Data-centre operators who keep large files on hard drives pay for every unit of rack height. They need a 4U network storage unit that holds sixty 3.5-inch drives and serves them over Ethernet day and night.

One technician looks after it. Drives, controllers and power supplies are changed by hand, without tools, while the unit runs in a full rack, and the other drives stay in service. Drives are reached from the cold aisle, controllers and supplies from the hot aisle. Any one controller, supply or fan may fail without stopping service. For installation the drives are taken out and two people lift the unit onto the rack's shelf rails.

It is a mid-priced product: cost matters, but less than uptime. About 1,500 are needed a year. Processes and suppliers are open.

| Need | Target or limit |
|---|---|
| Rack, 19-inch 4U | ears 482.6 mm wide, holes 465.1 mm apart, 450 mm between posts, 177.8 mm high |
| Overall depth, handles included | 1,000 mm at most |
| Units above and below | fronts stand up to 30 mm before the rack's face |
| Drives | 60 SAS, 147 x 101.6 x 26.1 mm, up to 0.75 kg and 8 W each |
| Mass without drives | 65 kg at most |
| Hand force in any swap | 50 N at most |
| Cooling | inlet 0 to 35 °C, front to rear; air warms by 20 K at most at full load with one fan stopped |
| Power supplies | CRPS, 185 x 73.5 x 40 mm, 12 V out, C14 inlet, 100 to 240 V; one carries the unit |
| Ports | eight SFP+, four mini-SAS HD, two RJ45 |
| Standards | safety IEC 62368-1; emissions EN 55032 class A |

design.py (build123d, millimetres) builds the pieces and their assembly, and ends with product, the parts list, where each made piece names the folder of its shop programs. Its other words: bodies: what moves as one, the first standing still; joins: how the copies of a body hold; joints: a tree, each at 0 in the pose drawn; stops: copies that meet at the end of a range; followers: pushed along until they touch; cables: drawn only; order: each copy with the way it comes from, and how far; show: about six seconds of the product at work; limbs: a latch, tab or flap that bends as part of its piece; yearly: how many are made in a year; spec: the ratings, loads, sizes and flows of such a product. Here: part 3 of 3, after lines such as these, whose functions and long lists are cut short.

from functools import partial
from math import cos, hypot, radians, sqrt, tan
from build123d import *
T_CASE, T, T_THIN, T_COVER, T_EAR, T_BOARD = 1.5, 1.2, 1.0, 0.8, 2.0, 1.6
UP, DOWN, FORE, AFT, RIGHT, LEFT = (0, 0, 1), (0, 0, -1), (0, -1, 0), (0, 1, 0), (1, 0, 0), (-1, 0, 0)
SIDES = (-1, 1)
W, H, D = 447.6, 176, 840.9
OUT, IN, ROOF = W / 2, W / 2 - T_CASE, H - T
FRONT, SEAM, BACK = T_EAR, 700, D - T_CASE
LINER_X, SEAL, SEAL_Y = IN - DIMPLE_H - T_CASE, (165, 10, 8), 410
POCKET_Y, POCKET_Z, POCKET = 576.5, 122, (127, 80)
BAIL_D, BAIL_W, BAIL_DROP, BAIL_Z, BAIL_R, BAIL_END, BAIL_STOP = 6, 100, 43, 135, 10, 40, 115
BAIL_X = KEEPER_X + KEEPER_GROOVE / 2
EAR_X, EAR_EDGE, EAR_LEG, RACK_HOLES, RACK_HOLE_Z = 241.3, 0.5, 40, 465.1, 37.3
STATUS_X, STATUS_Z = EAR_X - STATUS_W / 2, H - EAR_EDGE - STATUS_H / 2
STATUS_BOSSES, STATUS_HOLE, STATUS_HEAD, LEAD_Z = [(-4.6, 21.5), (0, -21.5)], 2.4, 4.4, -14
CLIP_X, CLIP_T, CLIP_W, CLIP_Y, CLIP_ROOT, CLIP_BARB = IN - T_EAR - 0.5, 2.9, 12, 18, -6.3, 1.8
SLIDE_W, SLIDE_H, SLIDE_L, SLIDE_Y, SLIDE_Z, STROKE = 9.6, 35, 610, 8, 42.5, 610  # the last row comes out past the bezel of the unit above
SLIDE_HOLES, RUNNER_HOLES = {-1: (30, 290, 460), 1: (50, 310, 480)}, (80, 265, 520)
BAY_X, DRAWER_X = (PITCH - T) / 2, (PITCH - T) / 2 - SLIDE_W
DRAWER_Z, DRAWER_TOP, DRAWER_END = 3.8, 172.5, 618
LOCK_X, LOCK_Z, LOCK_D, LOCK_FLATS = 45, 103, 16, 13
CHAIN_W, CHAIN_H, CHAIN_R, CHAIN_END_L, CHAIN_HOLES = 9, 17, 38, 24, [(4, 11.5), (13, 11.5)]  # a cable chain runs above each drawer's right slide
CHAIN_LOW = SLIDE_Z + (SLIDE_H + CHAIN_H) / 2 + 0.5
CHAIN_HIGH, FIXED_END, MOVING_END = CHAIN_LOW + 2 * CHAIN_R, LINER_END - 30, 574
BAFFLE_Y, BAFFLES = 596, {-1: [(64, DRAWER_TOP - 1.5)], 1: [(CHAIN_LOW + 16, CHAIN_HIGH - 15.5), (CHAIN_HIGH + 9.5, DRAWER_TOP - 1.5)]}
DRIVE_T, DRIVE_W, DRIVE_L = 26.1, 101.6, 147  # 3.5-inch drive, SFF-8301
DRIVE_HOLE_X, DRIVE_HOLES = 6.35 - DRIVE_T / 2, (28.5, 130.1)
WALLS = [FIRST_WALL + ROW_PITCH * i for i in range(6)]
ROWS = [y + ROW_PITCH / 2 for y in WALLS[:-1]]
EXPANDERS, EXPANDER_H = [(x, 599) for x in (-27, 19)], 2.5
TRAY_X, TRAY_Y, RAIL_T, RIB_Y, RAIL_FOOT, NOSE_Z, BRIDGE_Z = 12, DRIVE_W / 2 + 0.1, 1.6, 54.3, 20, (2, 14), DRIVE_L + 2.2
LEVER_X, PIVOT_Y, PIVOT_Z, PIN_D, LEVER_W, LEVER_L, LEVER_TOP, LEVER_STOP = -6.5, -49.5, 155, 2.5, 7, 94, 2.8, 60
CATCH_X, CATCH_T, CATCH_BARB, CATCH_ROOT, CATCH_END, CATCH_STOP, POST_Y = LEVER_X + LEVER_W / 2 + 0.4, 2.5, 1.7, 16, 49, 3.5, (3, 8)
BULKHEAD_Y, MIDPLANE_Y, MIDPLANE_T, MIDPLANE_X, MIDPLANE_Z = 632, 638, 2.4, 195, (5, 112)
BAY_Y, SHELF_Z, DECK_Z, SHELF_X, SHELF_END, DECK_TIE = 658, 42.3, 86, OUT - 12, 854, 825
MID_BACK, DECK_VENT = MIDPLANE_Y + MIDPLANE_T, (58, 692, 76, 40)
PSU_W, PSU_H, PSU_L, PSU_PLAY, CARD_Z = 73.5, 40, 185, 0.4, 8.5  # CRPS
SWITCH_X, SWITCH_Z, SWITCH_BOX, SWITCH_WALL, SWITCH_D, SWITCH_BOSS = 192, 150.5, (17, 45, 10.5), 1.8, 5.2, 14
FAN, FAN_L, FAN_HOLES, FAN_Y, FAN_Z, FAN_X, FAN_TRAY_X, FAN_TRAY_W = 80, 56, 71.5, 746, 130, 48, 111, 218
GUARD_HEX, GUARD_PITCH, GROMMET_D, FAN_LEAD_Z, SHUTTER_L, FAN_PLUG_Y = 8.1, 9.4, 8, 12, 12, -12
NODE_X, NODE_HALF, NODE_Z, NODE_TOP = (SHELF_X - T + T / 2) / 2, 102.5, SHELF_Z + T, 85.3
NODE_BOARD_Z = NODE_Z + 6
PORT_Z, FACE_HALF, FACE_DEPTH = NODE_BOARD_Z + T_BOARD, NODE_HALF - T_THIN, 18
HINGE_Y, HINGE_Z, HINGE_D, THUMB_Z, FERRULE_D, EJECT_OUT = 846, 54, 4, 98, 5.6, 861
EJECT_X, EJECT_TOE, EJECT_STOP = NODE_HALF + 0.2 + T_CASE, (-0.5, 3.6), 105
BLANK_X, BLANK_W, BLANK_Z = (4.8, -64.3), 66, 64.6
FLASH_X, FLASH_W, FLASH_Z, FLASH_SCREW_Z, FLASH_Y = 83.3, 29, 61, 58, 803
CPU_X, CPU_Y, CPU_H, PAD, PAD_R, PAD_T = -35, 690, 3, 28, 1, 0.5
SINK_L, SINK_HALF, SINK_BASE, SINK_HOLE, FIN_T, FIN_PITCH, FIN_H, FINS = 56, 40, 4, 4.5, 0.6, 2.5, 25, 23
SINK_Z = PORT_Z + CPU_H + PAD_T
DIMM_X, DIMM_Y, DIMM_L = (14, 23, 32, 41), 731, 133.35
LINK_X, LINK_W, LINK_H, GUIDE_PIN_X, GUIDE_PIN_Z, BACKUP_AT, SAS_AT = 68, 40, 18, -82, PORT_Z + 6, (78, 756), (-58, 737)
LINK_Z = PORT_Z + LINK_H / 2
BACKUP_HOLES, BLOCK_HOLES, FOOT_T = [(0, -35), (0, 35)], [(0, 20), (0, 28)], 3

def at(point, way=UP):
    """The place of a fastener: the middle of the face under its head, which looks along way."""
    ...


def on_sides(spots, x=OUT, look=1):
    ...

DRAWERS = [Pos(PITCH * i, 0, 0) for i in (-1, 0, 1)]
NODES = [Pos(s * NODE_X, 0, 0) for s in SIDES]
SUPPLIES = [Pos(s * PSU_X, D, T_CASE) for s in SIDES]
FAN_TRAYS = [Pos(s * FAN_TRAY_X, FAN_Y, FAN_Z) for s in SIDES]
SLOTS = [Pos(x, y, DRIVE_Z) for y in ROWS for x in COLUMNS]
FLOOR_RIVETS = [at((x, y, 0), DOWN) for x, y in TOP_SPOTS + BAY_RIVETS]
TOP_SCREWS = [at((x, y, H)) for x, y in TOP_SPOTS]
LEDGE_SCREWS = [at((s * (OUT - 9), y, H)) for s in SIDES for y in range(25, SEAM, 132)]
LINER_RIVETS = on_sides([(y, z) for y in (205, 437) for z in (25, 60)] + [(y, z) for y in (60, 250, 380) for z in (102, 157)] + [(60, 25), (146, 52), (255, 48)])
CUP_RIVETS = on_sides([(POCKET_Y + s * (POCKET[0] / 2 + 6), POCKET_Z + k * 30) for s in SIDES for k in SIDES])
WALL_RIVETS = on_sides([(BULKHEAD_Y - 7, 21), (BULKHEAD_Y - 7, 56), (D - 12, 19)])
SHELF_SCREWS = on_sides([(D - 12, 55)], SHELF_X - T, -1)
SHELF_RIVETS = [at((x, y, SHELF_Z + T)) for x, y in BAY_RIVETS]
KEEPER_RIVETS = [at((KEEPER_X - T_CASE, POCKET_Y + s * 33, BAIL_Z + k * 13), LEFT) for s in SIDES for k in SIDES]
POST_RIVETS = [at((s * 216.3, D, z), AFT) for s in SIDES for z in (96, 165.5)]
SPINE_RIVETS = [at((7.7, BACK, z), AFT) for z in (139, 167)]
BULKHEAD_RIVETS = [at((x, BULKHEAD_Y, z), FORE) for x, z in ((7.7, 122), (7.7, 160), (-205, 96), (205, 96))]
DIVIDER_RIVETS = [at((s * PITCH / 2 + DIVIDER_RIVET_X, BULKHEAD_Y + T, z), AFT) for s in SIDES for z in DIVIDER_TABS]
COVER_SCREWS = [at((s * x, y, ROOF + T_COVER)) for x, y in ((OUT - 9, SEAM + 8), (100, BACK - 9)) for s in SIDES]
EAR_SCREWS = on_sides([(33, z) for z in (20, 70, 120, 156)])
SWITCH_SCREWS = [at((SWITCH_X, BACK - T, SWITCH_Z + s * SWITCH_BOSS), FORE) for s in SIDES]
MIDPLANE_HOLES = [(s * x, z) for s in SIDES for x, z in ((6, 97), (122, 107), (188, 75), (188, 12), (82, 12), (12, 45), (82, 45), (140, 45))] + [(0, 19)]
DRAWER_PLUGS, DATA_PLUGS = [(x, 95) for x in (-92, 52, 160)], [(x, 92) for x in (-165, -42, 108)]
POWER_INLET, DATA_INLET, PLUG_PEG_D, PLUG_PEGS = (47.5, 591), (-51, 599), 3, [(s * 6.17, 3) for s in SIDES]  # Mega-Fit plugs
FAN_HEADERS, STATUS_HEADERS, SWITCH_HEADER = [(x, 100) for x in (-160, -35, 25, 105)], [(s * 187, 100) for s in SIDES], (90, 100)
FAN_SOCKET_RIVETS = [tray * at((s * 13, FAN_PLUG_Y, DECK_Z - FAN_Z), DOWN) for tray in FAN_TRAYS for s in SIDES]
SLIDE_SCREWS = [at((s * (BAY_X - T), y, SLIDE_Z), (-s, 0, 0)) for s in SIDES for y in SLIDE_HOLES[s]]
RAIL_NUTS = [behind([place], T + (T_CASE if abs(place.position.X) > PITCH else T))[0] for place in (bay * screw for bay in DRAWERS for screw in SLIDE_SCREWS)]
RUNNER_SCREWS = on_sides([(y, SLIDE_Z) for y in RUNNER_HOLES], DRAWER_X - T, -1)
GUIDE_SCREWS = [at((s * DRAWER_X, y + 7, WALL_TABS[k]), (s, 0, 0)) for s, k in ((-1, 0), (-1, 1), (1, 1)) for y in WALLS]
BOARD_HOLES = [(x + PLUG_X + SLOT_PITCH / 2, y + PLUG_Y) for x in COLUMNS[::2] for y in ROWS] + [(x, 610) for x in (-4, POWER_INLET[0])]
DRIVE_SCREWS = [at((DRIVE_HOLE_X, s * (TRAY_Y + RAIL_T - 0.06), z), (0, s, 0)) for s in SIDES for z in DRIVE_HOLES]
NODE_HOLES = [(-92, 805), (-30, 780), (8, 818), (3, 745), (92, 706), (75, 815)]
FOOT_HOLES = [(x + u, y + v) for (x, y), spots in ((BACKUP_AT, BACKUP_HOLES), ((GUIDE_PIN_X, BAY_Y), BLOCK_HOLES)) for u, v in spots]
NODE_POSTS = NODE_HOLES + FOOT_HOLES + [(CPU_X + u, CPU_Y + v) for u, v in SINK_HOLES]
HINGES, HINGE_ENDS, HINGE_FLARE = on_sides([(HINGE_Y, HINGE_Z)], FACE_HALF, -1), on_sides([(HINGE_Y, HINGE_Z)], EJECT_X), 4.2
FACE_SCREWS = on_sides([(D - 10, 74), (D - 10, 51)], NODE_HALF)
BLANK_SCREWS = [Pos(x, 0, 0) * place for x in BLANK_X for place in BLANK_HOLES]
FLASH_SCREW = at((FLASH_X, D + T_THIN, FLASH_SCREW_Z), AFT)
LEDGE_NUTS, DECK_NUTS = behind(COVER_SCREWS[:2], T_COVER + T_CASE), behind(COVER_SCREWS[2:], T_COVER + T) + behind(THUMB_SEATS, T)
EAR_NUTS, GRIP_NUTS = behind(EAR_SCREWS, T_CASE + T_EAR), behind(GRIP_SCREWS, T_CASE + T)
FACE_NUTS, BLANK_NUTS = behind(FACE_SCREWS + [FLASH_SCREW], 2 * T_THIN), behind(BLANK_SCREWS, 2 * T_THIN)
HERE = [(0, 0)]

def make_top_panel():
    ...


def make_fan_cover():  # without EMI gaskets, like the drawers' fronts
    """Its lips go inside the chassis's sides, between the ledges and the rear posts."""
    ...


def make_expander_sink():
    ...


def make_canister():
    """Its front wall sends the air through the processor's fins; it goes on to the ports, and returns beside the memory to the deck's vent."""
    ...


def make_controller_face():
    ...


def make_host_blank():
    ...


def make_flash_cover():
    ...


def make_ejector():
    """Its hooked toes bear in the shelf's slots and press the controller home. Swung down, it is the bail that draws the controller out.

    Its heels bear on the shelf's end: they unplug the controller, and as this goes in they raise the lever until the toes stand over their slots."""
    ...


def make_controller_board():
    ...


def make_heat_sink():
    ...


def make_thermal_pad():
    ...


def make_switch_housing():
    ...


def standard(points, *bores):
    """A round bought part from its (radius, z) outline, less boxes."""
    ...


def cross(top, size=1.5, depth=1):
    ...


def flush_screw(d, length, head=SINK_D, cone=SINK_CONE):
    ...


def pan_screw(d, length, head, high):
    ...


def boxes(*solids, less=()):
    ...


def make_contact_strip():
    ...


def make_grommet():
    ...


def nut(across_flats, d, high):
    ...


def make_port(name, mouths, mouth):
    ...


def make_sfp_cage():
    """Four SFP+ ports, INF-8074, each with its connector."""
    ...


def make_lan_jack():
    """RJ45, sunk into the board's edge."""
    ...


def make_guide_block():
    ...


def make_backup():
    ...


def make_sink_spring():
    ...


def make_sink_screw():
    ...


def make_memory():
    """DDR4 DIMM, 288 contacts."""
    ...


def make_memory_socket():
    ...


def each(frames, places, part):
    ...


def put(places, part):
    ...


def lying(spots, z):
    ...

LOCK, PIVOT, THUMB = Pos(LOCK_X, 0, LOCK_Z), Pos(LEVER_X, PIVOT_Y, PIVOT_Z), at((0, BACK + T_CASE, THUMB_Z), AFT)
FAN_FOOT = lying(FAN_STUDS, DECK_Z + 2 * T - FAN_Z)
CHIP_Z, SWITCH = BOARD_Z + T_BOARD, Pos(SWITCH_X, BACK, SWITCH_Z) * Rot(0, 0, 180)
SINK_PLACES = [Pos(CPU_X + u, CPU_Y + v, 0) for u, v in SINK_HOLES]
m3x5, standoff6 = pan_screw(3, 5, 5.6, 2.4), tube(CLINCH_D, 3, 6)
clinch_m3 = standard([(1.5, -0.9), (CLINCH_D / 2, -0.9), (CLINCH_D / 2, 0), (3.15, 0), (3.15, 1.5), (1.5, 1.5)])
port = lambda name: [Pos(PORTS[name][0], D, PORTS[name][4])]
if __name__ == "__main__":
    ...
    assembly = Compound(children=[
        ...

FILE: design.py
        *each(FAN_TRAYS, [Pos(0, 0, FAN_LEAD_Z)], make_grommet()),  # Fan grommet
        *each(FAN_TRAYS, FAN_FOOT, standard([(2, -T), (2.84, -T), (2.84, 0), (3.8, 0), (3.8, 3), (2, 3)])),  # Fan ferrule

        *each(FAN_TRAYS, FAN_FOOT, standard([(1.5, 3), (4.3, 3), (4.3, 1), (6, 1), (6, 12), (1.5, 12)])),  # Fan nut
        SWITCH * make_switch_housing(),  # Switch housing-1
        SWITCH * at((0, -SWITCH_BOX[2], 0), FORE) * standard([(0, 1), (1.8, 1), (1.8, 0.5), (3.3, 0.5), (3.3, 0), (2.5, 0), (2.5, -9), (0, -9)]),  # Power switch-1
        SWITCH * at((0, SWITCH_WALL - SWITCH_BOX[2], 0), AFT) * nut(8, 5, 2.5),  # Switch nut-1
        SWITCH * make_grommet(),  # Switch grommet-1
        *put(SWITCH_SCREWS, pan_screw(2.9, 9.5, 5.5, 2.4)),  # Switch screw
        *put(NODES, make_canister()),  # Canister
        *put(NODES, make_controller_face()),  # Controller face
        *each(NODES, [Pos(0, D - FACE_DEPTH, NODE_TOP)], make_contact_strip()),  # Contact strip
        *each(NODES, lying([(x, 0) for x in BLANK_X], 0), make_host_blank()),  # Host blank
        *put(NODES, make_flash_cover()),  # Flash cover
        *each(NODES, FACE_SCREWS + BLANK_SCREWS, flush_screw(3, 4)),  # Canister screw
        *each(NODES, [FLASH_SCREW], pan_screw(3, 4, 5.6, 2.4)),  # Flash screw
        *each(NODES, FACE_NUTS + BLANK_NUTS, clinch_m3),  # Canister nut
        *put(NODES, make_ejector()),  # Ejector
        *each(NODES, HINGES, standard([(0, 1.6), (3.5, 1.6), (3.5, 0.1), (2, 0.1), (2, -1.2), (1.5, -1.2), (1.5, -2.1), (HINGE_FLARE / 2, -2.7), (0, -2.7)])),  # Hinge rivet
        *each(NODES, [THUMB], standard([(2, -T_CASE), (2.84, -T_CASE), (2.84, 0), (3.8, 0), (3.8, 9), (2, 9)])),  # Thumb ferrule
        *each(NODES, [THUMB], standard([(0, -4.5), (1.5, -4.5), (1.5, 9), (4.6, 9), (4.6, 13), (0, 13.4)], *cross(13.4, 1.8, 1.5))),  # Thumb screw
        *each(NODES, [THUMB], standard([(4.3, 2), (6, 2), (6, 12.4), (5.4, 13), (4.6, 13), (4.6, 9), (4.3, 9)])),  # Thumb cap
        *each(NODES, lying(NODE_POSTS, NODE_Z), standoff6),  # Canister standoff
        *each(NODES, lying(HERE, NODE_BOARD_Z), make_controller_board()),  # Controller board
        *each(NODES, lying(NODE_HOLES, PORT_Z), m3x5),  # Controller board screw
        *each(NODES, lying(FOOT_HOLES, PORT_Z + FOOT_T), pan_screw(3, 8, 5.6, 2.4)),  # Foot screw
        *each(NODES, lying([(CPU_X, CPU_Y)], PORT_Z), boxes((18.75, 18.75, (0, 1.2)), (14, 14, (0, CPU_H)))),  # Processor
        *each(NODES, lying([SAS_AT], PORT_Z), boxes((13.5, 13.5, (0, EXPANDER_H)))),  # SAS chip
        *each(NODES, lying([SAS_AT], PORT_Z + EXPANDER_H), make_expander_sink()),  # SAS sink
        *each(NODES, lying([(CPU_X, CPU_Y)], SINK_Z - PAD_T), make_thermal_pad()),  # Thermal pad
        *each(NODES, lying([(CPU_X, CPU_Y)], SINK_Z), make_heat_sink()),  # Heat sink
        *each(NODES, [Pos(0, 0, SINK_Z + SINK_BASE) * place for place in SINK_PLACES], make_sink_spring()),  # Sink spring
        *each(NODES, [Pos(0, 0, PORT_Z) * place for place in SINK_PLACES], make_sink_screw()),  # Sink screw
        *each(NODES, lying([(x, DIMM_Y) for x in DIMM_X], PORT_Z), make_memory_socket()),  # Memory socket
        *each(NODES, lying([(x, DIMM_Y) for x in DIMM_X], PORT_Z + 1.1), make_memory()),  # Memory module
        *each(NODES, lying([BACKUP_AT], PORT_Z), make_backup()),  # Backup module
        *each(NODES, lying([(FLASH_X, FLASH_Y)], PORT_Z), boxes((12, 5, (0, 23)), less=[(10.05, (-2, 5), (16.95, 21.05))])),  # Flash socket
        *each(NODES, lying([(FLASH_X, FLASH_Y)], PORT_Z), boxes((10, (-2, D - 0.2 - FLASH_Y), (17, 21)))),  # Flash module
        *each(NODES, lying([(LINK_X, BAY_Y)], LINK_Z), boxes((LINK_W / 2, (0, 20), LINK_H / 2), (LINK_W / 2, (-12, 0), LINK_H / 2 - 0.5))),  # Controller plug
        *each(NODES, lying([(GUIDE_PIN_X, BAY_Y)], GUIDE_PIN_Z), make_guide_block()),  # Guide block
        *each(NODES, port("sas"), make_port("sas", (-5.6, 5.6), (10.4, 11.4))),  # SAS port
        *each(NODES, port("usb"), make_port("usb", (0,), (12.5, 5.1))),  # USB port
        *each(NODES, port("console"), make_port("console", (0,), (6.9, 3.1))),  # Console port
        *each(NODES, port("sfp"), make_sfp_cage()),  # SFP cage
        *each(NODES, port("lan"), make_lan_jack()),  # LAN jack
        Pos() * make_top_panel(),  # Top panel-1
        Pos() * make_fan_cover(),  # Fan cover-1
    ])

STEEL = {"material": "galvanised steel DX51D", "finish": "zinc steel"}
BLACK = {"material": "PC-ABS V0", "finish": "#18181b plastic"}


def made(kind, *names):
    return {name: {"folder": name.lower().replace(" ", "_"), **kind} for name in names}


def threaded(name, d, pitch, start, end, male=True):
    return {"bought": name, "finish": "zinc steel", "material": "steel", "threads": [{"male": male, "d": d, "pitch": pitch, "from": [0, 0, start], "to": [0, 0, end]}]}


def unit(name, finish, grams, material="plastic"):
    return {"bought": name, "finish": finish, "material": material, "grams": grams}


def copies(name, count, batch=0):
    """The names of count copies in a row."""
    return [f"{name}-{count * batch + i + 1}" for i in range(count)]


def step(names, way=UP, travel=200, **more):
    return {"put": names, "from": way, "travel": travel, **more}


def fit(name, places, first=0, travel=8):
    """Steps that put fasteners in along their axes, side by side."""
    ways = {}
    for i, place in enumerate(places):
        ways.setdefault(tuple(round(v) for v in place.z_axis.direction), []).append(f"{name}-{first + i + 1}")
    return [step(names, way, travel) for way, names in ways.items()]


BEZEL_OFF = STROKE + 200
SLIDE = "ball slide, three members, 9.6 x 35 x 610, travel 610, 50 kg a pair, both stages lock when out, with release lever and disconnect"
CHAIN = "cable chain 9 x 17, inside 6 x 14, R 38, 665 long, with end links and strain relief"
NUT_UNIT = "captive knurled nut M3 with knurled press-in ferrule"
LOCK_UNIT = "quarter-turn lock M16 with two flats, square of 8, wing knob and detent"
SUPPLY = "power supply CRPS 185 x 73.5 x 40, 1600 W, 100-240 V to 12 V, fused, with latch"
THUMB_UNIT = "captive thumb screw M3, float 0.5, with knurled press-in ferrule"
pieces = {
    **made(STEEL, "Chassis", "Top panel", "Fan cover", "Left liner", "Right liner", "Divider", "Bulkhead", "Left bay wall", "Right bay wall", "Shelf", "Spine", "Fan deck",
           "Handle cup", "Left drawer wall", "Right drawer wall", "Drawer front", "Drawer grip", "Guide wall", "Fan tray", "Canister", "Controller face", "Host blank", "Flash cover", "Ejector"),
    **made({"material": "steel DC01", "finish": "black paint"}, "Left ear", "Right ear"),
    **made({"material": "zinc", "finish": "black paint"}, "Ear handle"),
    **made({"material": "zinc", "finish": "nickel"}, "Handle keeper"),
    **made({"material": "steel 42CrMo4", "finish": "nickel"}, "Side handle"),  # hardened and tempered to yield at 900 MPa
    **made({"material": "structural steel S355", "finish": "zinc steel"}, "Lock cam"),
    **made({"material": "foam", "finish": "black rubber"}, "Liner seal", "Drive cushion"),  # flame-retardant; the cushion is firm silicone sponge
    **made({"material": "PC", "finish": "clear"}, "Tray light pipe"),
    **made({"material": "stainless steel 304", "finish": "stainless steel"}, "Sink spring"),
    **made({"material": "aluminium 6063-T6", "finish": "aluminium"}, "Heat sink"),
    **made({"folder": "expander_sink", "material": "aluminium 6063-T6", "finish": "aluminium"}, "Expander sink", "SAS sink"),
    **made({"material": "silicone", "finish": "grey rubber"}, "Thermal pad"),  # filled with ceramic, 3 W/mK
    **made(BLACK, "Bezel", "Status housing", "Switch housing", "Tray", "Tray lever"),
    **made({"folder": "light_pipe", "material": "PC", "finish": "#86e02a plastic"}, "Green light pipe"),
    **made({"folder": "light_pipe", "material": "PC", "finish": "#55555a plastic"}, "Grey light pipe"),
    **made({"material": "FR4", "finish": "green"}, "Status board", "Drive board", "Midplane", "Controller board"),
    **{name: {**unit("countersunk blind rivet 3 x 6", "zinc steel", 0.5, "steel"), "set": True} for name in ("Case rivet", "Panel rivet", "Liner rivet", "Keeper rivet")},
    **{name: {**unit("blind rivet 3 x 6", "zinc steel", 0.5, "steel"), "set": True} for name in ("Post rivet", "Spine rivet", "Front rivet", "Fan plug rivet")},
    "Hinge rivet": {**unit("shoulder rivet 3, shoulder 4 x 1.3", "zinc steel", 0.6, "steel"), "set": True},
    **{name: {"bought": size} for name, size in {  # the machine screws among these have a locking patch
        "Wall standoff": "STANDOFF M3x12", "Drawer standoff": "STANDOFF M3x4", "Midplane standoff": "STANDOFF M3x6", "Canister standoff": "STANDOFF M3x6",
        "Case nut": "CLINCH M3", "Grip nut": "CLINCH M3", "Canister nut": "CLINCH M3", "Rail nut": "CLINCH M4", "Shutter screw": "TAPPING 4.8x25",
        "Rail screw": "ISO7380 M4x5", "Runner screw": "ISO7380 M4x5", "Grip screw": "ISO7045 M3x5", "Drive board screw": "ISO7045 M3x5", "Controller board screw": "ISO7045 M3x5",
        "Flash screw": "ISO7045 M3x4", "Foot screw": "ISO7045 M3x8", "Cam clip": "DIN6799 6", "Midplane screw": "ISO7045 M3x6", "Fan screw": "TAPPING 4.8x13", "Switch screw": "TAPPING 2.9x9.5",
        "Guide nut": "ISO4032 M3", "Switch nut": "ISO4035 M5x0.5", "Fan stud": "STUD M3x12"}.items()},
    **{name: threaded("thin countersunk screw M3x5, head 5.6 at 120 degrees, with locking patch", 3, 0.5, -0.8, -5) for name in ("Case screw", "Flange screw")},
    **{name: threaded("thin countersunk screw M3x4, head 5.6 at 120 degrees, with locking patch", 3, 0.5, -0.8, -4) for name in ("Canister screw", "Panel screw", "Guide screw")},
    **{name: threaded("thin countersunk screw for plastics 3x8, head 5.6 at 120 degrees", 3, -1.3, -0.8, -8) for name in ("Fixed end screw", "Moving end screw")},
    "Handle screw": threaded("countersunk screw M3x8 with locking patch", 3, 0.5, -1.3, -8),
    "Status screw": threaded("countersunk screw for plastics 2.2x9", 2.2, -1, -1.1, -9),
    "Drive screw": threaded("countersunk screw 6-32 x 5, head 6 at 100 degrees, with locking patch", 3.5, 0.794, -1.1, -5),
    "Sink screw": threaded("heat sink shoulder screw M3, shoulder 4.2 x 16.5", 3, 0.5, 0, -5),
    "Lever pin": unit("pin 2.5 x 11, one end knurled to 2.7", "stainless steel", 0.4, "stainless steel"),
    "Contact strip": {**unit("self-adhesive EMI finger strip 5.5 x 1.05", "nickel", 1, "phosphor bronze"), "flexible": True},
    **{name: unit(CHAIN, "black plastic", 20, "PA6") for name in ("Fixed chain end", "Moving chain end")},
    **{f"{hand} slide rail": unit(SLIDE, "zinc steel", 305, "steel") for hand in ("Left", "Right")},
    "Slide middle": unit(SLIDE, "zinc steel", 260, "steel"),
    "Slide runner": {**unit(SLIDE, "zinc steel", 165, "steel"), "threads": [{"male": False, "d": 4, "pitch": 0.7, "from": [SLIDE_W, y, 0], "to": [6, y, 0]} for y in RUNNER_HOLES]},
    "Lock barrel": threaded(LOCK_UNIT, LOCK_D, 1, 0, -7),
    "Lock nut": threaded("thin nut M16x1, 19 across flats, 3 high", LOCK_D, 1, 0, 3, male=False),
    "Lock knob": unit(LOCK_UNIT, "chrome", 15, "zinc"),
    "Thumb ferrule": unit(THUMB_UNIT, "stainless steel", 2, "steel"),
    "Thumb screw": threaded(THUMB_UNIT, 3, 0.5, 0, -4.5),
    "Thumb cap": unit(THUMB_UNIT, "#3f74e0 plastic", 1),
    "Fan ferrule": unit(NUT_UNIT, "stainless steel", 1, "steel"),
    "Fan nut": threaded(NUT_UNIT, 3, 0.5, 3, 12, male=False),
    "Drive": {**unit("3.5 in hard drive 8 W", "aluminium", 700, "aluminium"),
              "threads": [{"male": False, "d": 3.5, "pitch": 0.794, "from": [DRIVE_HOLE_X, s * DRIVE_W / 2, z], "to": [DRIVE_HOLE_X, s * (DRIVE_W / 2 - 4.9), z]} for s in SIDES for z in DRIVE_HOLES]},
    "Drive socket": unit("SAS drive socket, upright, 29 contacts, with hold-down tabs", "black plastic", 3),
    "Expander chip": unit("SAS expander chip BGA 27 x 27 8 W", "black plastic", 4),
    "SAS chip": unit("SAS controller chip BGA 27 x 27 7 W", "black plastic", 4),
    "Supply": unit(SUPPLY, "zinc steel", 900, "steel"),
    "Supply card edge": unit(SUPPLY, "green plastic", 3),
    "Supply fan": unit(SUPPLY, "black plastic", 50),
    "Supply inlet": unit(SUPPLY, "black plastic", 12),
    "Supply handle": unit(SUPPLY, "black plastic", 5),
    "Supply latch": {**unit(SUPPLY, "stainless steel", 3, "spring steel"), "flexible": True},
    "Latch grip": unit(SUPPLY, "#f2641e plastic", 2),
    "Supply socket": unit("CRPS card edge connector 2 x 25, 135 A", "black plastic", 14),
    "Controller socket": unit("backplane connector, header, 8 x 19 contacts for power and 32 pairs of 12 Gb/s", "black plastic", 16),
    "Controller plug": unit("backplane connector, right-angle plug, 8 x 19 contacts for power and 32 pairs of 12 Gb/s", "black plastic", 20),
    "Guide pin": threaded("backplane guide pin 4 x 32, M3", 3, 0.5, 0, -5.5),
    "Guide block": unit("backplane guide socket for a pin of 4", "zinc", 8, "zinc"),
    "Fan": unit("twin counter-rotating fan 80 x 56 12 V 30 W 110 CFM 700 Pa", "black plastic", 290),
    "Fan shutter": unit("non-return shutter and finger guard 80 x 80 x 12", "black plastic", 20),
    "Fan plug": unit("blind-mate panel plug, 2 x 4 contacts of 5 A, float 1", "black plastic", 4),
    "Fan socket": unit("blind-mate panel socket, 2 x 4 contacts of 5 A", "black plastic", 4),
    "Power switch": {**threaded("push switch M5, momentary, 12 V 50 mA", 5, 0.5, 0, -6), "finish": "black plastic"},
    **{name: unit("cable grommet for a hole of 8", "black rubber", 0.2, "rubber") for name in ("Switch grommet", "Fan grommet")},
    "Processor": unit("four-core processor chip BGA 37.5 x 37.5 35 W", "nickel", 18, "copper"),
    "Memory socket": unit("DDR4 DIMM socket with latches", "black plastic", 8),
    "Memory module": unit("DDR4 DIMM 16 GB", "green plastic", 18),
    "Backup module": unit("supercapacitor module, 2 x 50 F, with charger, 12 V step-up, balancing and fuse", "#24407a plastic", 45),
    "Flash socket": unit("raised socket for a flash module", "black plastic", 4),
    "Flash module": unit("flash module 20 x 40 x 4, 64 GB", "black plastic", 5),
    "SAS port": unit("mini-SAS HD receptacle, two ports", "blackened steel", 12, "steel"),
    "USB port": unit("USB 3 A receptacle", "#2447b8 plastic", 2),
    "Console port": unit("mini USB receptacle", "nickel", 1, "steel"),
    "SFP cage": unit("SFP+ cage 1 x 4 with connectors", "dark grey paint", 25, "nickel silver"),
    "LAN jack": unit("RJ45 jack, shielded, with magnetics", "nickel", 5),
}

bodies, joints, joins, stops, followers, order = {"frame": ["Chassis-1"]}, [], [], [], [], []


def joint(name, kind, on, moving, point, axis, span, **more):
    bodies[name] = moving
    joints.append({"name": name, "type": kind, "on": on, "moves": name, "at": list(point), "axis": axis, "range": span, **more})


def join(how, names, *hosts):
    joins.extend([name, host, how] for name in names for host in hosts)


def group(name, steps, **way):
    return [{"group": name, "steps": steps}, {"put": ["@" + name], **way}]


def one(name, i):
    return [f"{name}-{i + 1}"]


def clinch(host, name, places, first=0):
    """Steps that lay a sheet down and press its nuts in."""
    join("press", [f"{name}-{first + i + 1}" for i in range(len(places))], host)
    return [{"put": [host]}, *fit(name, places, first, 3)]


def fixed_end(n):
    """Steps that screw the nth chain to its wall."""
    return [step(one("Fixed chain end", n), LEFT, 10), step(copies("Fixed end screw", 2, n), RIGHT, 10)]


# Chassis and rear bays
join("press", copies("Wall standoff", 2), "Chassis-1")
join("press", copies("Midplane standoff", len(MIDPLANE_HOLES)), "Bulkhead-1")
join("press", copies("Fan stud", 4), "Fan deck-1")
join("solder", copies("Controller socket", 2) + copies("Supply socket", 2), "Midplane-1")
order += [*clinch("Chassis-1", "Case nut", LEDGE_NUTS), *fit("Wall standoff", on_sides([(0, 0)]), travel=14),
          {"put": ["Left bay wall-1", "Right bay wall-1"], "path": [[0, 0, 2], [0, -D, 0]]},
          step(["Shelf-1"], AFT), *fit("Panel rivet", SHELF_RIVETS), *fit("Case screw", SHELF_SCREWS),
          *group("deck", [*clinch("Fan deck-1", "Case nut", DECK_NUTS, len(LEDGE_NUTS)), step(copies("Fan stud", 4), DOWN, 14),
                          step(copies("Fan socket", 2), UP, 10), *fit("Panel rivet", FAN_SOCKET_RIVETS, len(SHELF_RIVETS))], path=[[0, -D, 0]]),
          step(["Spine-1"], FORE, D), *fit("Post rivet", POST_RIVETS), *fit("Spine rivet", SPINE_RIVETS), step(["Switch grommet-1"], AFT, 5),
          *group("switch", [{"put": ["Switch housing-1"]}, step(["Power switch-1"], AFT, 12), step(["Switch nut-1"], FORE, 12)], path=[[0, 20, 0]]), *fit("Switch screw", SWITCH_SCREWS),
          *group("bulkhead", [{"put": ["Bulkhead-1"]}, step(copies("Midplane standoff", len(MIDPLANE_HOLES)), FORE, 8),
                              *group("midplane", [{"put": ["Midplane-1"]}, step(copies("Controller socket", 2) + copies("Supply socket", 2) + copies("Guide pin", 2), AFT, 10),
                                                  step(copies("Guide nut", 2), FORE, 8)], path=[[0, 20, 0]]),
                              step(copies("Midplane screw", len(MIDPLANE_HOLES)), AFT, 8)], path=[[0, -D, 0]]),
          *fit("Spine rivet", BULKHEAD_RIVETS, len(SPINE_RIVETS))]

for i, (s, hand) in enumerate(zip(SIDES, ("Left", "Right"))):
    out, bail = (s, 0, 0), f"{hand.lower()} handle"
    joint(bail, "hinge", "frame", one("Side handle", i), (s * BAIL_X, POCKET_Y, BAIL_Z), (0, -s, 0), [0, BAIL_STOP], holds_by="hand")
    stops += [{"joint": bail, "at": BAIL_STOP, "between": one("Side handle", i) + one("Handle keeper", i)}]
    join("glue", one("Liner seal", i), f"{hand} liner-1")
    order += [*group(f"divider {i}", clinch(f"Divider-{i + 1}", "Rail nut", RAIL_NUTS[3 + 6 * i:9 + 6 * i], 3 + 6 * i) + fixed_end(i), path=[[0, -D, 0]]),
              *group(f"cup {i}", [{"put": one("Handle cup", i)}, step(one("Side handle", i), out, 20), step(one("Handle keeper", i), out, 20), step(copies("Keeper rivet", len(KEEPER_RIVETS), i), (-s, 0, 0), 8)],
                     path=[[-s * 0.8, 0, 0], [0, -6.5, 0], [-s, 0, 0], [0, -28, 0], [-s * 20, 0, 0], [0, 0, H]]),
              *group(f"liner {i}", clinch(f"{hand} liner-1", "Rail nut", RAIL_NUTS[15 * i:3 + 15 * i], 15 * i) + fixed_end(2) * (s > 0) + [step(one("Liner seal", i), out, 10)], path=[[-s * 25, 0, 0], [0, 0, H]]),
              *group(f"ear {i}", [*clinch(f"{hand} ear-1", "Case nut", EAR_NUTS[4 * i:4 + 4 * i], len(LEDGE_NUTS + DECK_NUTS) + 4 * i),
                                  step(one("Ear handle", i), FORE, 20), step(copies("Handle screw", 2, i), AFT, 8),
                                  *group(f"status {i}", [{"put": one("Status housing", i)}, step(copies("Green light pipe", 4, i) + copies("Grey light pipe", 2, i), AFT, 12), step(one("Status board", i), AFT, 12)], path=[[0, -20, 0]]),
                                  step(copies("Status screw", 2, i), AFT, 10)], path=[[0, -60, 0]])]
order += [*fit("Case rivet", FLOOR_RIVETS), *fit("Case rivet", WALL_RIVETS, len(FLOOR_RIVETS)), *fit("Liner rivet", LINER_RIVETS + CUP_RIVETS),
          *fit("Spine rivet", DIVIDER_RIVETS, len(SPINE_RIVETS + BULKHEAD_RIVETS)), *fit("Case screw", EAR_SCREWS, len(SHELF_SCREWS))]
for i in range(len(FAN_TRAYS)):
    join("press", copies("Fan ferrule", 2, i), *one("Fan tray", i))
    order += group(f"fans {i}", [{"put": one("Fan tray", i)}, step(one("Fan grommet", i) + one("Fan plug", i), FORE, 5), step(copies("Fan plug rivet", 2, i), FORE, 8),
                                 step(copies("Fan", 2, i), AFT, 20), step(copies("Fan screw", 8, i), FORE, 15), step(copies("Fan shutter", 2, i), AFT, 20),
                                 step(copies("Shutter screw", 4, i), AFT, 30)], path=[[0, 0, 100]])
    order += [step(copies("Fan ferrule", 2, i) + copies("Fan nut", 2, i), UP, 15)]

# Drawers
order += [step(one(f"{hand} slide rail", i) + one("Slide middle", 2 * i + k) + one("Slide runner", 2 * i + k), way, 20)
          for i in range(len(DRAWERS)) for k, (hand, way) in enumerate((("Left", RIGHT), ("Right", LEFT)))]
order += fit("Rail screw", SLIDE_SCREWS * len(DRAWERS), travel=15)
for i, place in enumerate(DRAWERS):
    x, drawer, lock, slides = place.position.X, f"drawer {i + 1}", f"lock {i + 1}", [f"{hand} slide {i + 1}" for hand in ("left", "right")]
    mine = lambda name, count=1: copies(name, count, i)
    drives, trays, lights, levers, pins, sockets = (mine(name, len(SLOTS)) for name in ("Drive", "Tray", "Tray light pipe", "Tray lever", "Lever pin", "Drive socket"))
    screws, posts, cushions, free = mine("Drive screw", 4 * len(SLOTS)), mine("Drawer standoff", len(BOARD_HOLES)), mine("Drive cushion", len(ROWS)), {lock: 90, "bezel": BEZEL_OFF}
    fittings = [("Left drawer wall", 1), ("Right drawer wall", 1), ("Drawer front", 1), ("Drawer grip", 1), ("Grip screw", 2), ("Grip nut", 2), ("Front rivet", 4), ("Guide wall", len(WALLS)),
                ("Guide screw", len(GUIDE_SCREWS)), ("Flange screw", len(WALLS)), ("Moving chain end", 1), ("Moving end screw", 2), ("Lock barrel", 1), ("Lock nut", 1), ("Drive board", 1),
                ("Drive board screw", len(BOARD_HOLES)), ("Expander chip", 2), ("Expander sink", 2), ("Slide runner", 2), ("Runner screw", 6)]
    # Locked out, the slides hold the drawer open, and take a push from the side as a pull in one and a thrust in the other
    for k, (hand, middle) in enumerate(zip(("Left", "Right"), mine("Slide middle", 2))):
        joint(slides[k], "slide", "frame", [middle], (x, 0, SLIDE_Z), FORE, [0, STROKE / 2], after={**free, **dict.fromkeys(slides[:k], STROKE / 2)}, holds_by=[middle] + mine(f"{hand} slide rail"))
    rail, middle, runner = mine("Left slide rail")[0], mine("Slide middle", 2)[0], mine("Slide runner", 2)[0]
    joint(drawer, "slide", slides[0], [name for pair in fittings for name in mine(*pair)] + posts + sockets + screws + drives + trays + lights + levers + pins + cushions,
          (x, 0, SLIDE_Z), FORE, [0, STROKE / 2], after={**free, **dict.fromkeys(slides, STROKE / 2)}, holds_by=[runner, middle])
    stops += [{"joint": slides[0], "at": STROKE / 2, "between": [middle, rail]}, {"joint": drawer, "at": STROKE / 2, "between": [runner, middle]}]
    joint(lock, "hinge", drawer, mine("Lock knob") + mine("Lock cam") + mine("Cam clip"), (x + LOCK_X, 0, LOCK_Z), FORE, [0, 90], holds_by=mine("Lock knob") + mine("Lock barrel"))
    join("press", posts, *mine("Left drawer wall"))
    joins += [[*pair, "glue"] for pair in zip(cushions, mine("Guide wall", len(WALLS)))]
    join("solder", sockets + mine("Expander chip", 2), *mine("Drive board"))
    joins += [[*pair, "glue"] for pair in zip(mine("Expander sink", 2), mine("Expander chip", 2))]
    joins += [[*pair, "press"] for pair in zip(pins + lights, 2 * trays)] + [[*pair, "snap"] for pair in zip(levers, trays)]
    order += group(drawer, [
        {"put": mine("Left drawer wall")}, step(posts, DOWN, 6), step(mine("Right drawer wall")),
        *group(f"drive board {i}", [{"put": mine("Drive board")}, step(sockets + mine("Expander chip", 2), UP, 10), step(mine("Expander sink", 2), UP, 10)], path=[[0, 0, 20], [0, D, 0]]),
        step(mine("Drive board screw", len(BOARD_HOLES)), UP, 8), step(mine("Guide wall", len(WALLS))), *fit("Guide screw", GUIDE_SCREWS, i * len(GUIDE_SCREWS)),
        step(mine("Flange screw", len(WALLS)), RIGHT, 8), step(cushions), step(mine("Moving chain end"), RIGHT, 15), step(mine("Moving end screw", 2), LEFT, 10),
        *group(f"front {i}", [*clinch(*mine("Drawer front"), "Grip nut", GRIP_NUTS, 2 * i), step(mine("Drawer grip"), FORE, 20), step(mine("Grip screw", 2), FORE, 8), step(mine("Lock barrel") + mine("Lock knob"), FORE, 20),
                              step(mine("Lock nut"), AFT, 12)], path=[[0, -30, 0]]),
        step(mine("Front rivet", 4), FORE, 8)], path=[[0, -640, 0]])
    order += [*fit("Runner screw", RUNNER_SCREWS, i * len(RUNNER_SCREWS)),
              {"put": mine("Lock cam"), "path": [[0, 5.1, 0], [-3.5, 0, 0], [0, 0, 18], [0, -4, 0], [-12, 0, 0], [0, 0, 90]]}, step(mine("Cam clip"), UP, 90)]
    for k, (tray, drive) in enumerate(zip(trays, drives)):
        order += group(tray.lower(), [{"put": [tray]}, step([lights[k]], AFT, 5), step([drive], DOWN, 150), *fit("Drive screw", DRIVE_SCREWS, 4 * (i * len(SLOTS) + k))], path=[[0, 0, H]])
    for k, slot in enumerate(SLOTS[::4]):
        order += [step(levers[4 * k:4 * k + 4], UP, 30, turn={"at": (slot * PIVOT).position, "axis": RIGHT, "angle": LEVER_STOP - 2})]
    order += [{"put": pins, "path": [[12, 0, 0], [0, 0, 20]]}]

tray = len(SLOTS) + 1
spot = (DRAWERS[1] * SLOTS[1]).position
lifted = one("Tray", tray) + one("Tray light pipe", tray) + one("Drive", tray) + one("Lever pin", tray) + copies("Drive screw", 4, tray)
bodies["drawer 2"] = [name for name in bodies["drawer 2"] if name not in lifted + one("Tray lever", tray)]
joins.remove(one("Tray lever", tray) + one("Tray", tray) + ["snap"])
drawn = {"lock 2": 90, "bezel": BEZEL_OFF, "left slide 2": STROKE / 2, "right slide 2": STROKE / 2, "drawer 2": STROKE / 2, "tray catch": 6}
joint("tray", "slide", "drawer 2", lifted, spot, UP, [0, 165], comes_out=True, after={**drawn, "tray lever": LEVER_STOP}, holds_by="hand")
joint("tray lever", "hinge", "tray", one("Tray lever", tray), spot + PIVOT.position, RIGHT, [0, LEVER_STOP], after=drawn, holds_by="hand")
stops += [{"joint": "tray lever", "at": LEVER_STOP, "between": one("Tray lever", tray) + one("Tray", tray)}]
order += [step(["Top panel-1", "Fan cover-1"], UP, 30), *fit("Panel screw", TOP_SCREWS + LEDGE_SCREWS), *fit("Case screw", COVER_SCREWS, len(SHELF_SCREWS + EAR_SCREWS))]

# Controllers and supplies
for i, (place, supply) in enumerate(zip(NODES, SUPPLIES)):
    x, node, lever, thumb = place.position.X, f"controller {i + 1}", f"ejector {i + 1}", f"thumb screw {i + 1}"
    mine = lambda name, count=1: copies(name, count, i)
    posts, knob = mine("Canister standoff", len(NODE_POSTS)), mine("Thumb screw") + mine("Thumb cap")
    soldered = mine("Memory socket", 4) + [f"{name}-{i + 1}" for name in ("Processor", "SAS chip", "Backup module", "Flash socket", "Controller plug", "SAS port", "USB port", "Console port", "SFP cage", "LAN jack")]
    fittings = [("Canister", 1), ("Controller face", 1), ("Host blank", 2), ("Flash cover", 1), ("Canister screw", 8), ("Canister nut", 9), ("Flash screw", 1), ("Contact strip", 1),
                ("Controller board", 1), ("Guide block", 1), ("Foot screw", len(FOOT_HOLES)), ("Controller board screw", len(NODE_HOLES)),
                ("Thermal pad", 1), ("Heat sink", 1), ("SAS sink", 1), ("Sink spring", 4), ("Sink screw", 4), ("Memory module", 4), ("Flash module", 1)]
    joint(node, "slide", "frame", [name for pair in fittings for name in mine(*pair)] + posts + soldered, (x, D, NODE_Z), AFT, [0, 220], comes_out=True, after={thumb: 2520, lever: 60})
    joint(lever, "hinge", node, mine("Ejector") + mine("Thumb ferrule") + mine("Hinge rivet", 2), (x, HINGE_Y, HINGE_Z), LEFT, [0, EJECT_STOP], after={thumb: 2520}, holds_by="hand")
    stops += [{"joint": lever, "at": EJECT_STOP, "between": mine("Ejector") + mine("Canister")}]
    followers += [{"joint": node, "between": mine("Ejector") + ["Shelf-1"], "pushed": True}]
    joint(thumb, "screw", "frame", knob, (x, BACK, THUMB_Z), AFT, [0, 2520], pitch=0.5, comes_out=True)
    join("press", posts, *mine("Canister"))
    join("solder", soldered, *mine("Controller board"))
    join("press", mine("Thumb ferrule"), *mine("Ejector"))
    join("glue", mine("Contact strip"), *mine("Controller face"))
    join("glue", mine("Thermal pad"), *mine("Heat sink"))
    join("glue", mine("SAS sink"), *mine("SAS chip"))
    joins += [[*pair, "snap"] for pair in zip(mine("Memory module", 4), mine("Memory socket", 4))]
    order += group(node, [
        {"put": mine("Canister")}, step(posts, DOWN, 8),
        *group(f"controller board {i}", [{"put": mine("Controller board")}, step(soldered, UP, 20), step(mine("Memory module", 4) + mine("SAS sink"), UP, 30)], path=[[0, 15, 0], [0, 0, 50]]),
        step(mine("Guide block"), UP, 20), step(mine("Controller board screw", len(NODE_HOLES)) + mine("Foot screw", len(FOOT_HOLES)), UP, 10),
        *group(f"sink {i}", [{"put": mine("Heat sink")}, step(mine("Thermal pad"), DOWN, 5)], path=[[0, 0, 40]]),
        step(mine("Sink spring", 4), UP, 30), step(mine("Sink screw", 4), UP, 30),
        *group(f"face {i}", [*clinch(*mine("Controller face"), "Canister nut", FACE_NUTS, 9 * i), step(mine("Contact strip"), UP, 5)], path=[[0, 30, 0]]),
        *[put for k, blank in enumerate(mine("Host blank", 2)) for put in group(blank.lower(), clinch(blank, "Canister nut", BLANK_NUTS[:2], 9 * i + 5 + 2 * k), path=[[0, 30, 0]])],
        *fit("Canister screw", FACE_SCREWS + BLANK_SCREWS, 8 * i), step(mine("Flash module"), AFT, 45), step(mine("Flash cover"), AFT, 10), step(mine("Flash screw"), AFT, 8)], path=[[0, 220, 0]])
    order += [{"put": mine("Ejector"), "path": [[0, 0, 3], [0, 40, 0]]}, *fit("Hinge rivet", HINGES, 2 * i), step(mine("Thumb ferrule") + knob, AFT, 15)]
    case = [f"{name}-{i + 1}" for name in ("Supply", "Supply card edge", "Supply fan", "Supply inlet", "Supply handle")]
    joint(f"supply {i + 1}", "slide", "frame", case, supply.position, AFT, [0, 220], comes_out=True, after={f"latch {i + 1}": 3})
    joint(f"latch {i + 1}", "hinge", f"supply {i + 1}", mine("Supply latch") + mine("Latch grip"), supply.position + Vector(-PSU_W / 2, -50, 0), DOWN, [0, 3], flexes=f"Supply latch-{i + 1}")
    order += [step(case + mine("Supply latch") + mine("Latch grip"), AFT, 220)]

joint("bezel", "slide", "frame", ["Bezel-1"], (0, 0, H / 2), FORE, [0, BEZEL_OFF], comes_out=True, after={"left clip": 4.5, "right clip": 4.5})
order += [step(["Bezel-1"], FORE, 40)]
limbs = [{"name": f"{hand} clip", "of": "Bezel-1", "box": [[s * CLIP_X - 3, -T_EAR, -CLIP_W], [s * CLIP_X + 3, CLIP_Y + 7, CLIP_W]],
          "at": [s * (CLIP_X - CLIP_T / 2), -T_EAR, H / 2], "axis": [0, 0, s], "range": [0, 4.5]} for s, hand in zip(SIDES, ("left", "right"))]
limbs += [{"name": "tray catch", "of": f"Tray-{tray + 1}", "box": [[LEVER_X, CATCH_ROOT + 0.1, BRIDGE_Z + 1], [CATCH_STOP - 0.5, CATCH_END + 1, PIVOT_Z + 9]],
           "at": list(spot + Vector(CATCH_X + CATCH_T / 2, CATCH_ROOT, PIVOT_Z)), "axis": DOWN, "range": [0, 6]}]


def cable(d, finish, *points):
    """Each point is (place, direction) on the frame, or (body, place, direction)."""
    return {"d": d, "finish": finish, "through": [point if len(point) == 3 else ("frame", *point) for point in points]}


def rolling(i, outward=0):
    """The way through a drawer's chain, from the moving end to the fixed one. Its loop goes half as far as the drawer."""
    x, y, low, high, slide = DRAWERS[i].position.X + DRAWER_X + SLIDE_W / 2, MOVING_END - STROKE / 2 - 3, CHAIN_LOW - outward, CHAIN_HIGH + outward, f"right slide {i + 1}"
    return [(f"drawer {i + 1}", (x, MOVING_END, high), FORE), (slide, (x, y, high), FORE), (slide, (x, y - (high - low) / 2, (high + low) / 2), DOWN), (slide, (x, y, low), AFT), ((x, FIXED_END, low), AFT)]


cables = []
for i, place in enumerate(DRAWERS):
    x, drawer = place.position.X + DRAWER_X + SLIDE_W / 2, f"drawer {i + 1}"
    cables += [cable(CHAIN_W, "black plastic", *rolling(i))]
    for d, finish, off, inlet, (u, z) in [(5, "black rubber", 4.3, DATA_INLET, DATA_PLUGS[i]), (4.2, "red rubber", -0.4, POWER_INLET, DRAWER_PLUGS[i]), (4.2, "black rubber", -4.7, POWER_INLET, DRAWER_PLUGS[i])]:
        rise = [(drawer, (place * Pos(inlet[0], inlet[1] + off + 2.5, CHIP_Z + h)).position, UP) for h in (8, 36)]
        cables += [cable(d, finish, *rise, (drawer, (x - 8, DRAWER_END + off, CHAIN_HIGH - 21), UP), (drawer, (x, MOVING_END + CHAIN_END_L, CHAIN_HIGH + off), FORE), *rolling(i, off),
                         ((x, BAFFLE_Y, CHAIN_LOW - off), AFT), (((x + u) / 2, DRAWER_END, CHAIN_LOW + 6 - off), (-1, 0, 0.5)), ((u, MIDPLANE_Y - 8, z - off - 2.5), AFT))]
for (s, k), (u, z) in zip([(s, k) for s in SIDES for k in SIDES], FAN_HEADERS):
    x, y, lead = s * FAN_TRAY_X, FAN_Y + FAN_PLUG_Y, FAN_Z + FAN_LEAD_Z
    cables += [cable(2.4, "black rubber", ((x + k * (FAN_X - FAN / 2), FAN_Y + 15, lead), (-k, 0, 0)), ((x + 1.25 * k, FAN_Y + 4, lead), FORE), ((x + 1.25 * k, FAN_Y - 4, lead), FORE), ((x + 3 * k, y, DECK_Z + 26.5), DOWN)),
               cable(2.4, "black rubber", ((x + 3 * k, y - 6, DECK_Z + 6), FORE), (((x + u) / 2, SEAM, z), FORE), ((u, MID_BACK + 6, z), FORE))]
for s, (u, z) in zip(SIDES, STATUS_HEADERS):
    x, low, high = s * (LINER_X + 3), STATUS_Z + LEAD_Z, ROOF - 5
    cables += [cable(1.5, "grey rubber", ((s * STATUS_X, -T_EAR / 2, low), (-s, 0, 0)), ((s * (IN - 1), -T_EAR / 2, low), (-s, 0, 0)), ((x, 6, low), AFT), ((x, 38, low + 5), (0, 1, 1)),
                     ((x, 60, high), AFT), ((x, BULKHEAD_Y + 6, high), AFT), ((x, BAY_Y, z + 30), DOWN), ((u, MID_BACK + 4, z), FORE))]
for s, finish in zip(SIDES, ("black rubber", "red rubber")):  # between the fan tray and the side
    x, z = IN - 1.1, 160 + s
    cables += [cable(1.2, finish, ((SWITCH_X + s, D, SWITCH_Z), FORE), ((SWITCH_X + s, D - 8, SWITCH_Z), FORE), ((x, FAN_Y + FAN_L, z), FORE),
                     ((x, FAN_Y - 10, z), FORE), ((SWITCH_HEADER[0] + 0.6 * s, MID_BACK + 4, SWITCH_HEADER[1]), FORE))]

spec = {"size": [2 * EAR_X, None, H], "grams": 98500, "volts": 230, "watts": 800, "air": {"in": FORE, "watts": 800, "rise": 17, "inlet": 35},
        "mates": [["Left ear-1", "rack 19 4U"], ["Drive-1", "drive 3.5"], ["Tray-1", "drive 3.5 bay"], ["Supply-1", "CRPS"], ["Shelf-1", "CRPS bay"], ["Supply inlet-1", "C14"],
                  ["SFP cage-1", "SFP cage"], ["LAN jack-1", "RJ45 jack"], ["Memory module-1", "DIMM"], ["Fan-1", "fan 80"]],
        "loads": [{"joint": "left handle", "newtons": 280}, {"on": "Ear handle-1", "newtons": 200, "way": FORE}],
        "swap": {"pull": AFT, "grip": "Ejector-1", "release": "ejector 1", "tools": False, "undo": ["Thumb screw-1"]}}

product = {"name": "4U 60-bay scale-out NAS", "yearly": 1500, "pieces": pieces, "bodies": bodies, "joints": joints, "joins": joins, "stops": stops, "followers": followers, "limbs": limbs,
           "cables": cables, "order": order, "spec": spec,
           "show": [{"light": True, "seconds": 1}, {"move": {"left clip": 4.5, "right clip": 4.5}, "seconds": 0.2}, {"move": {"bezel": BEZEL_OFF}, "seconds": 0.6}, {"move": {"lock 2": 90}, "seconds": 0.4},
                    {"move": dict.fromkeys(("left slide 2", "right slide 2", "drawer 2"), STROKE / 2), "seconds": 1.8}, {"move": {"tray catch": 6}, "seconds": 0.2},
                    {"move": {"tray lever": LEVER_STOP}, "seconds": 0.6}, {"move": {"tray": 150}, "seconds": 1.2}]}
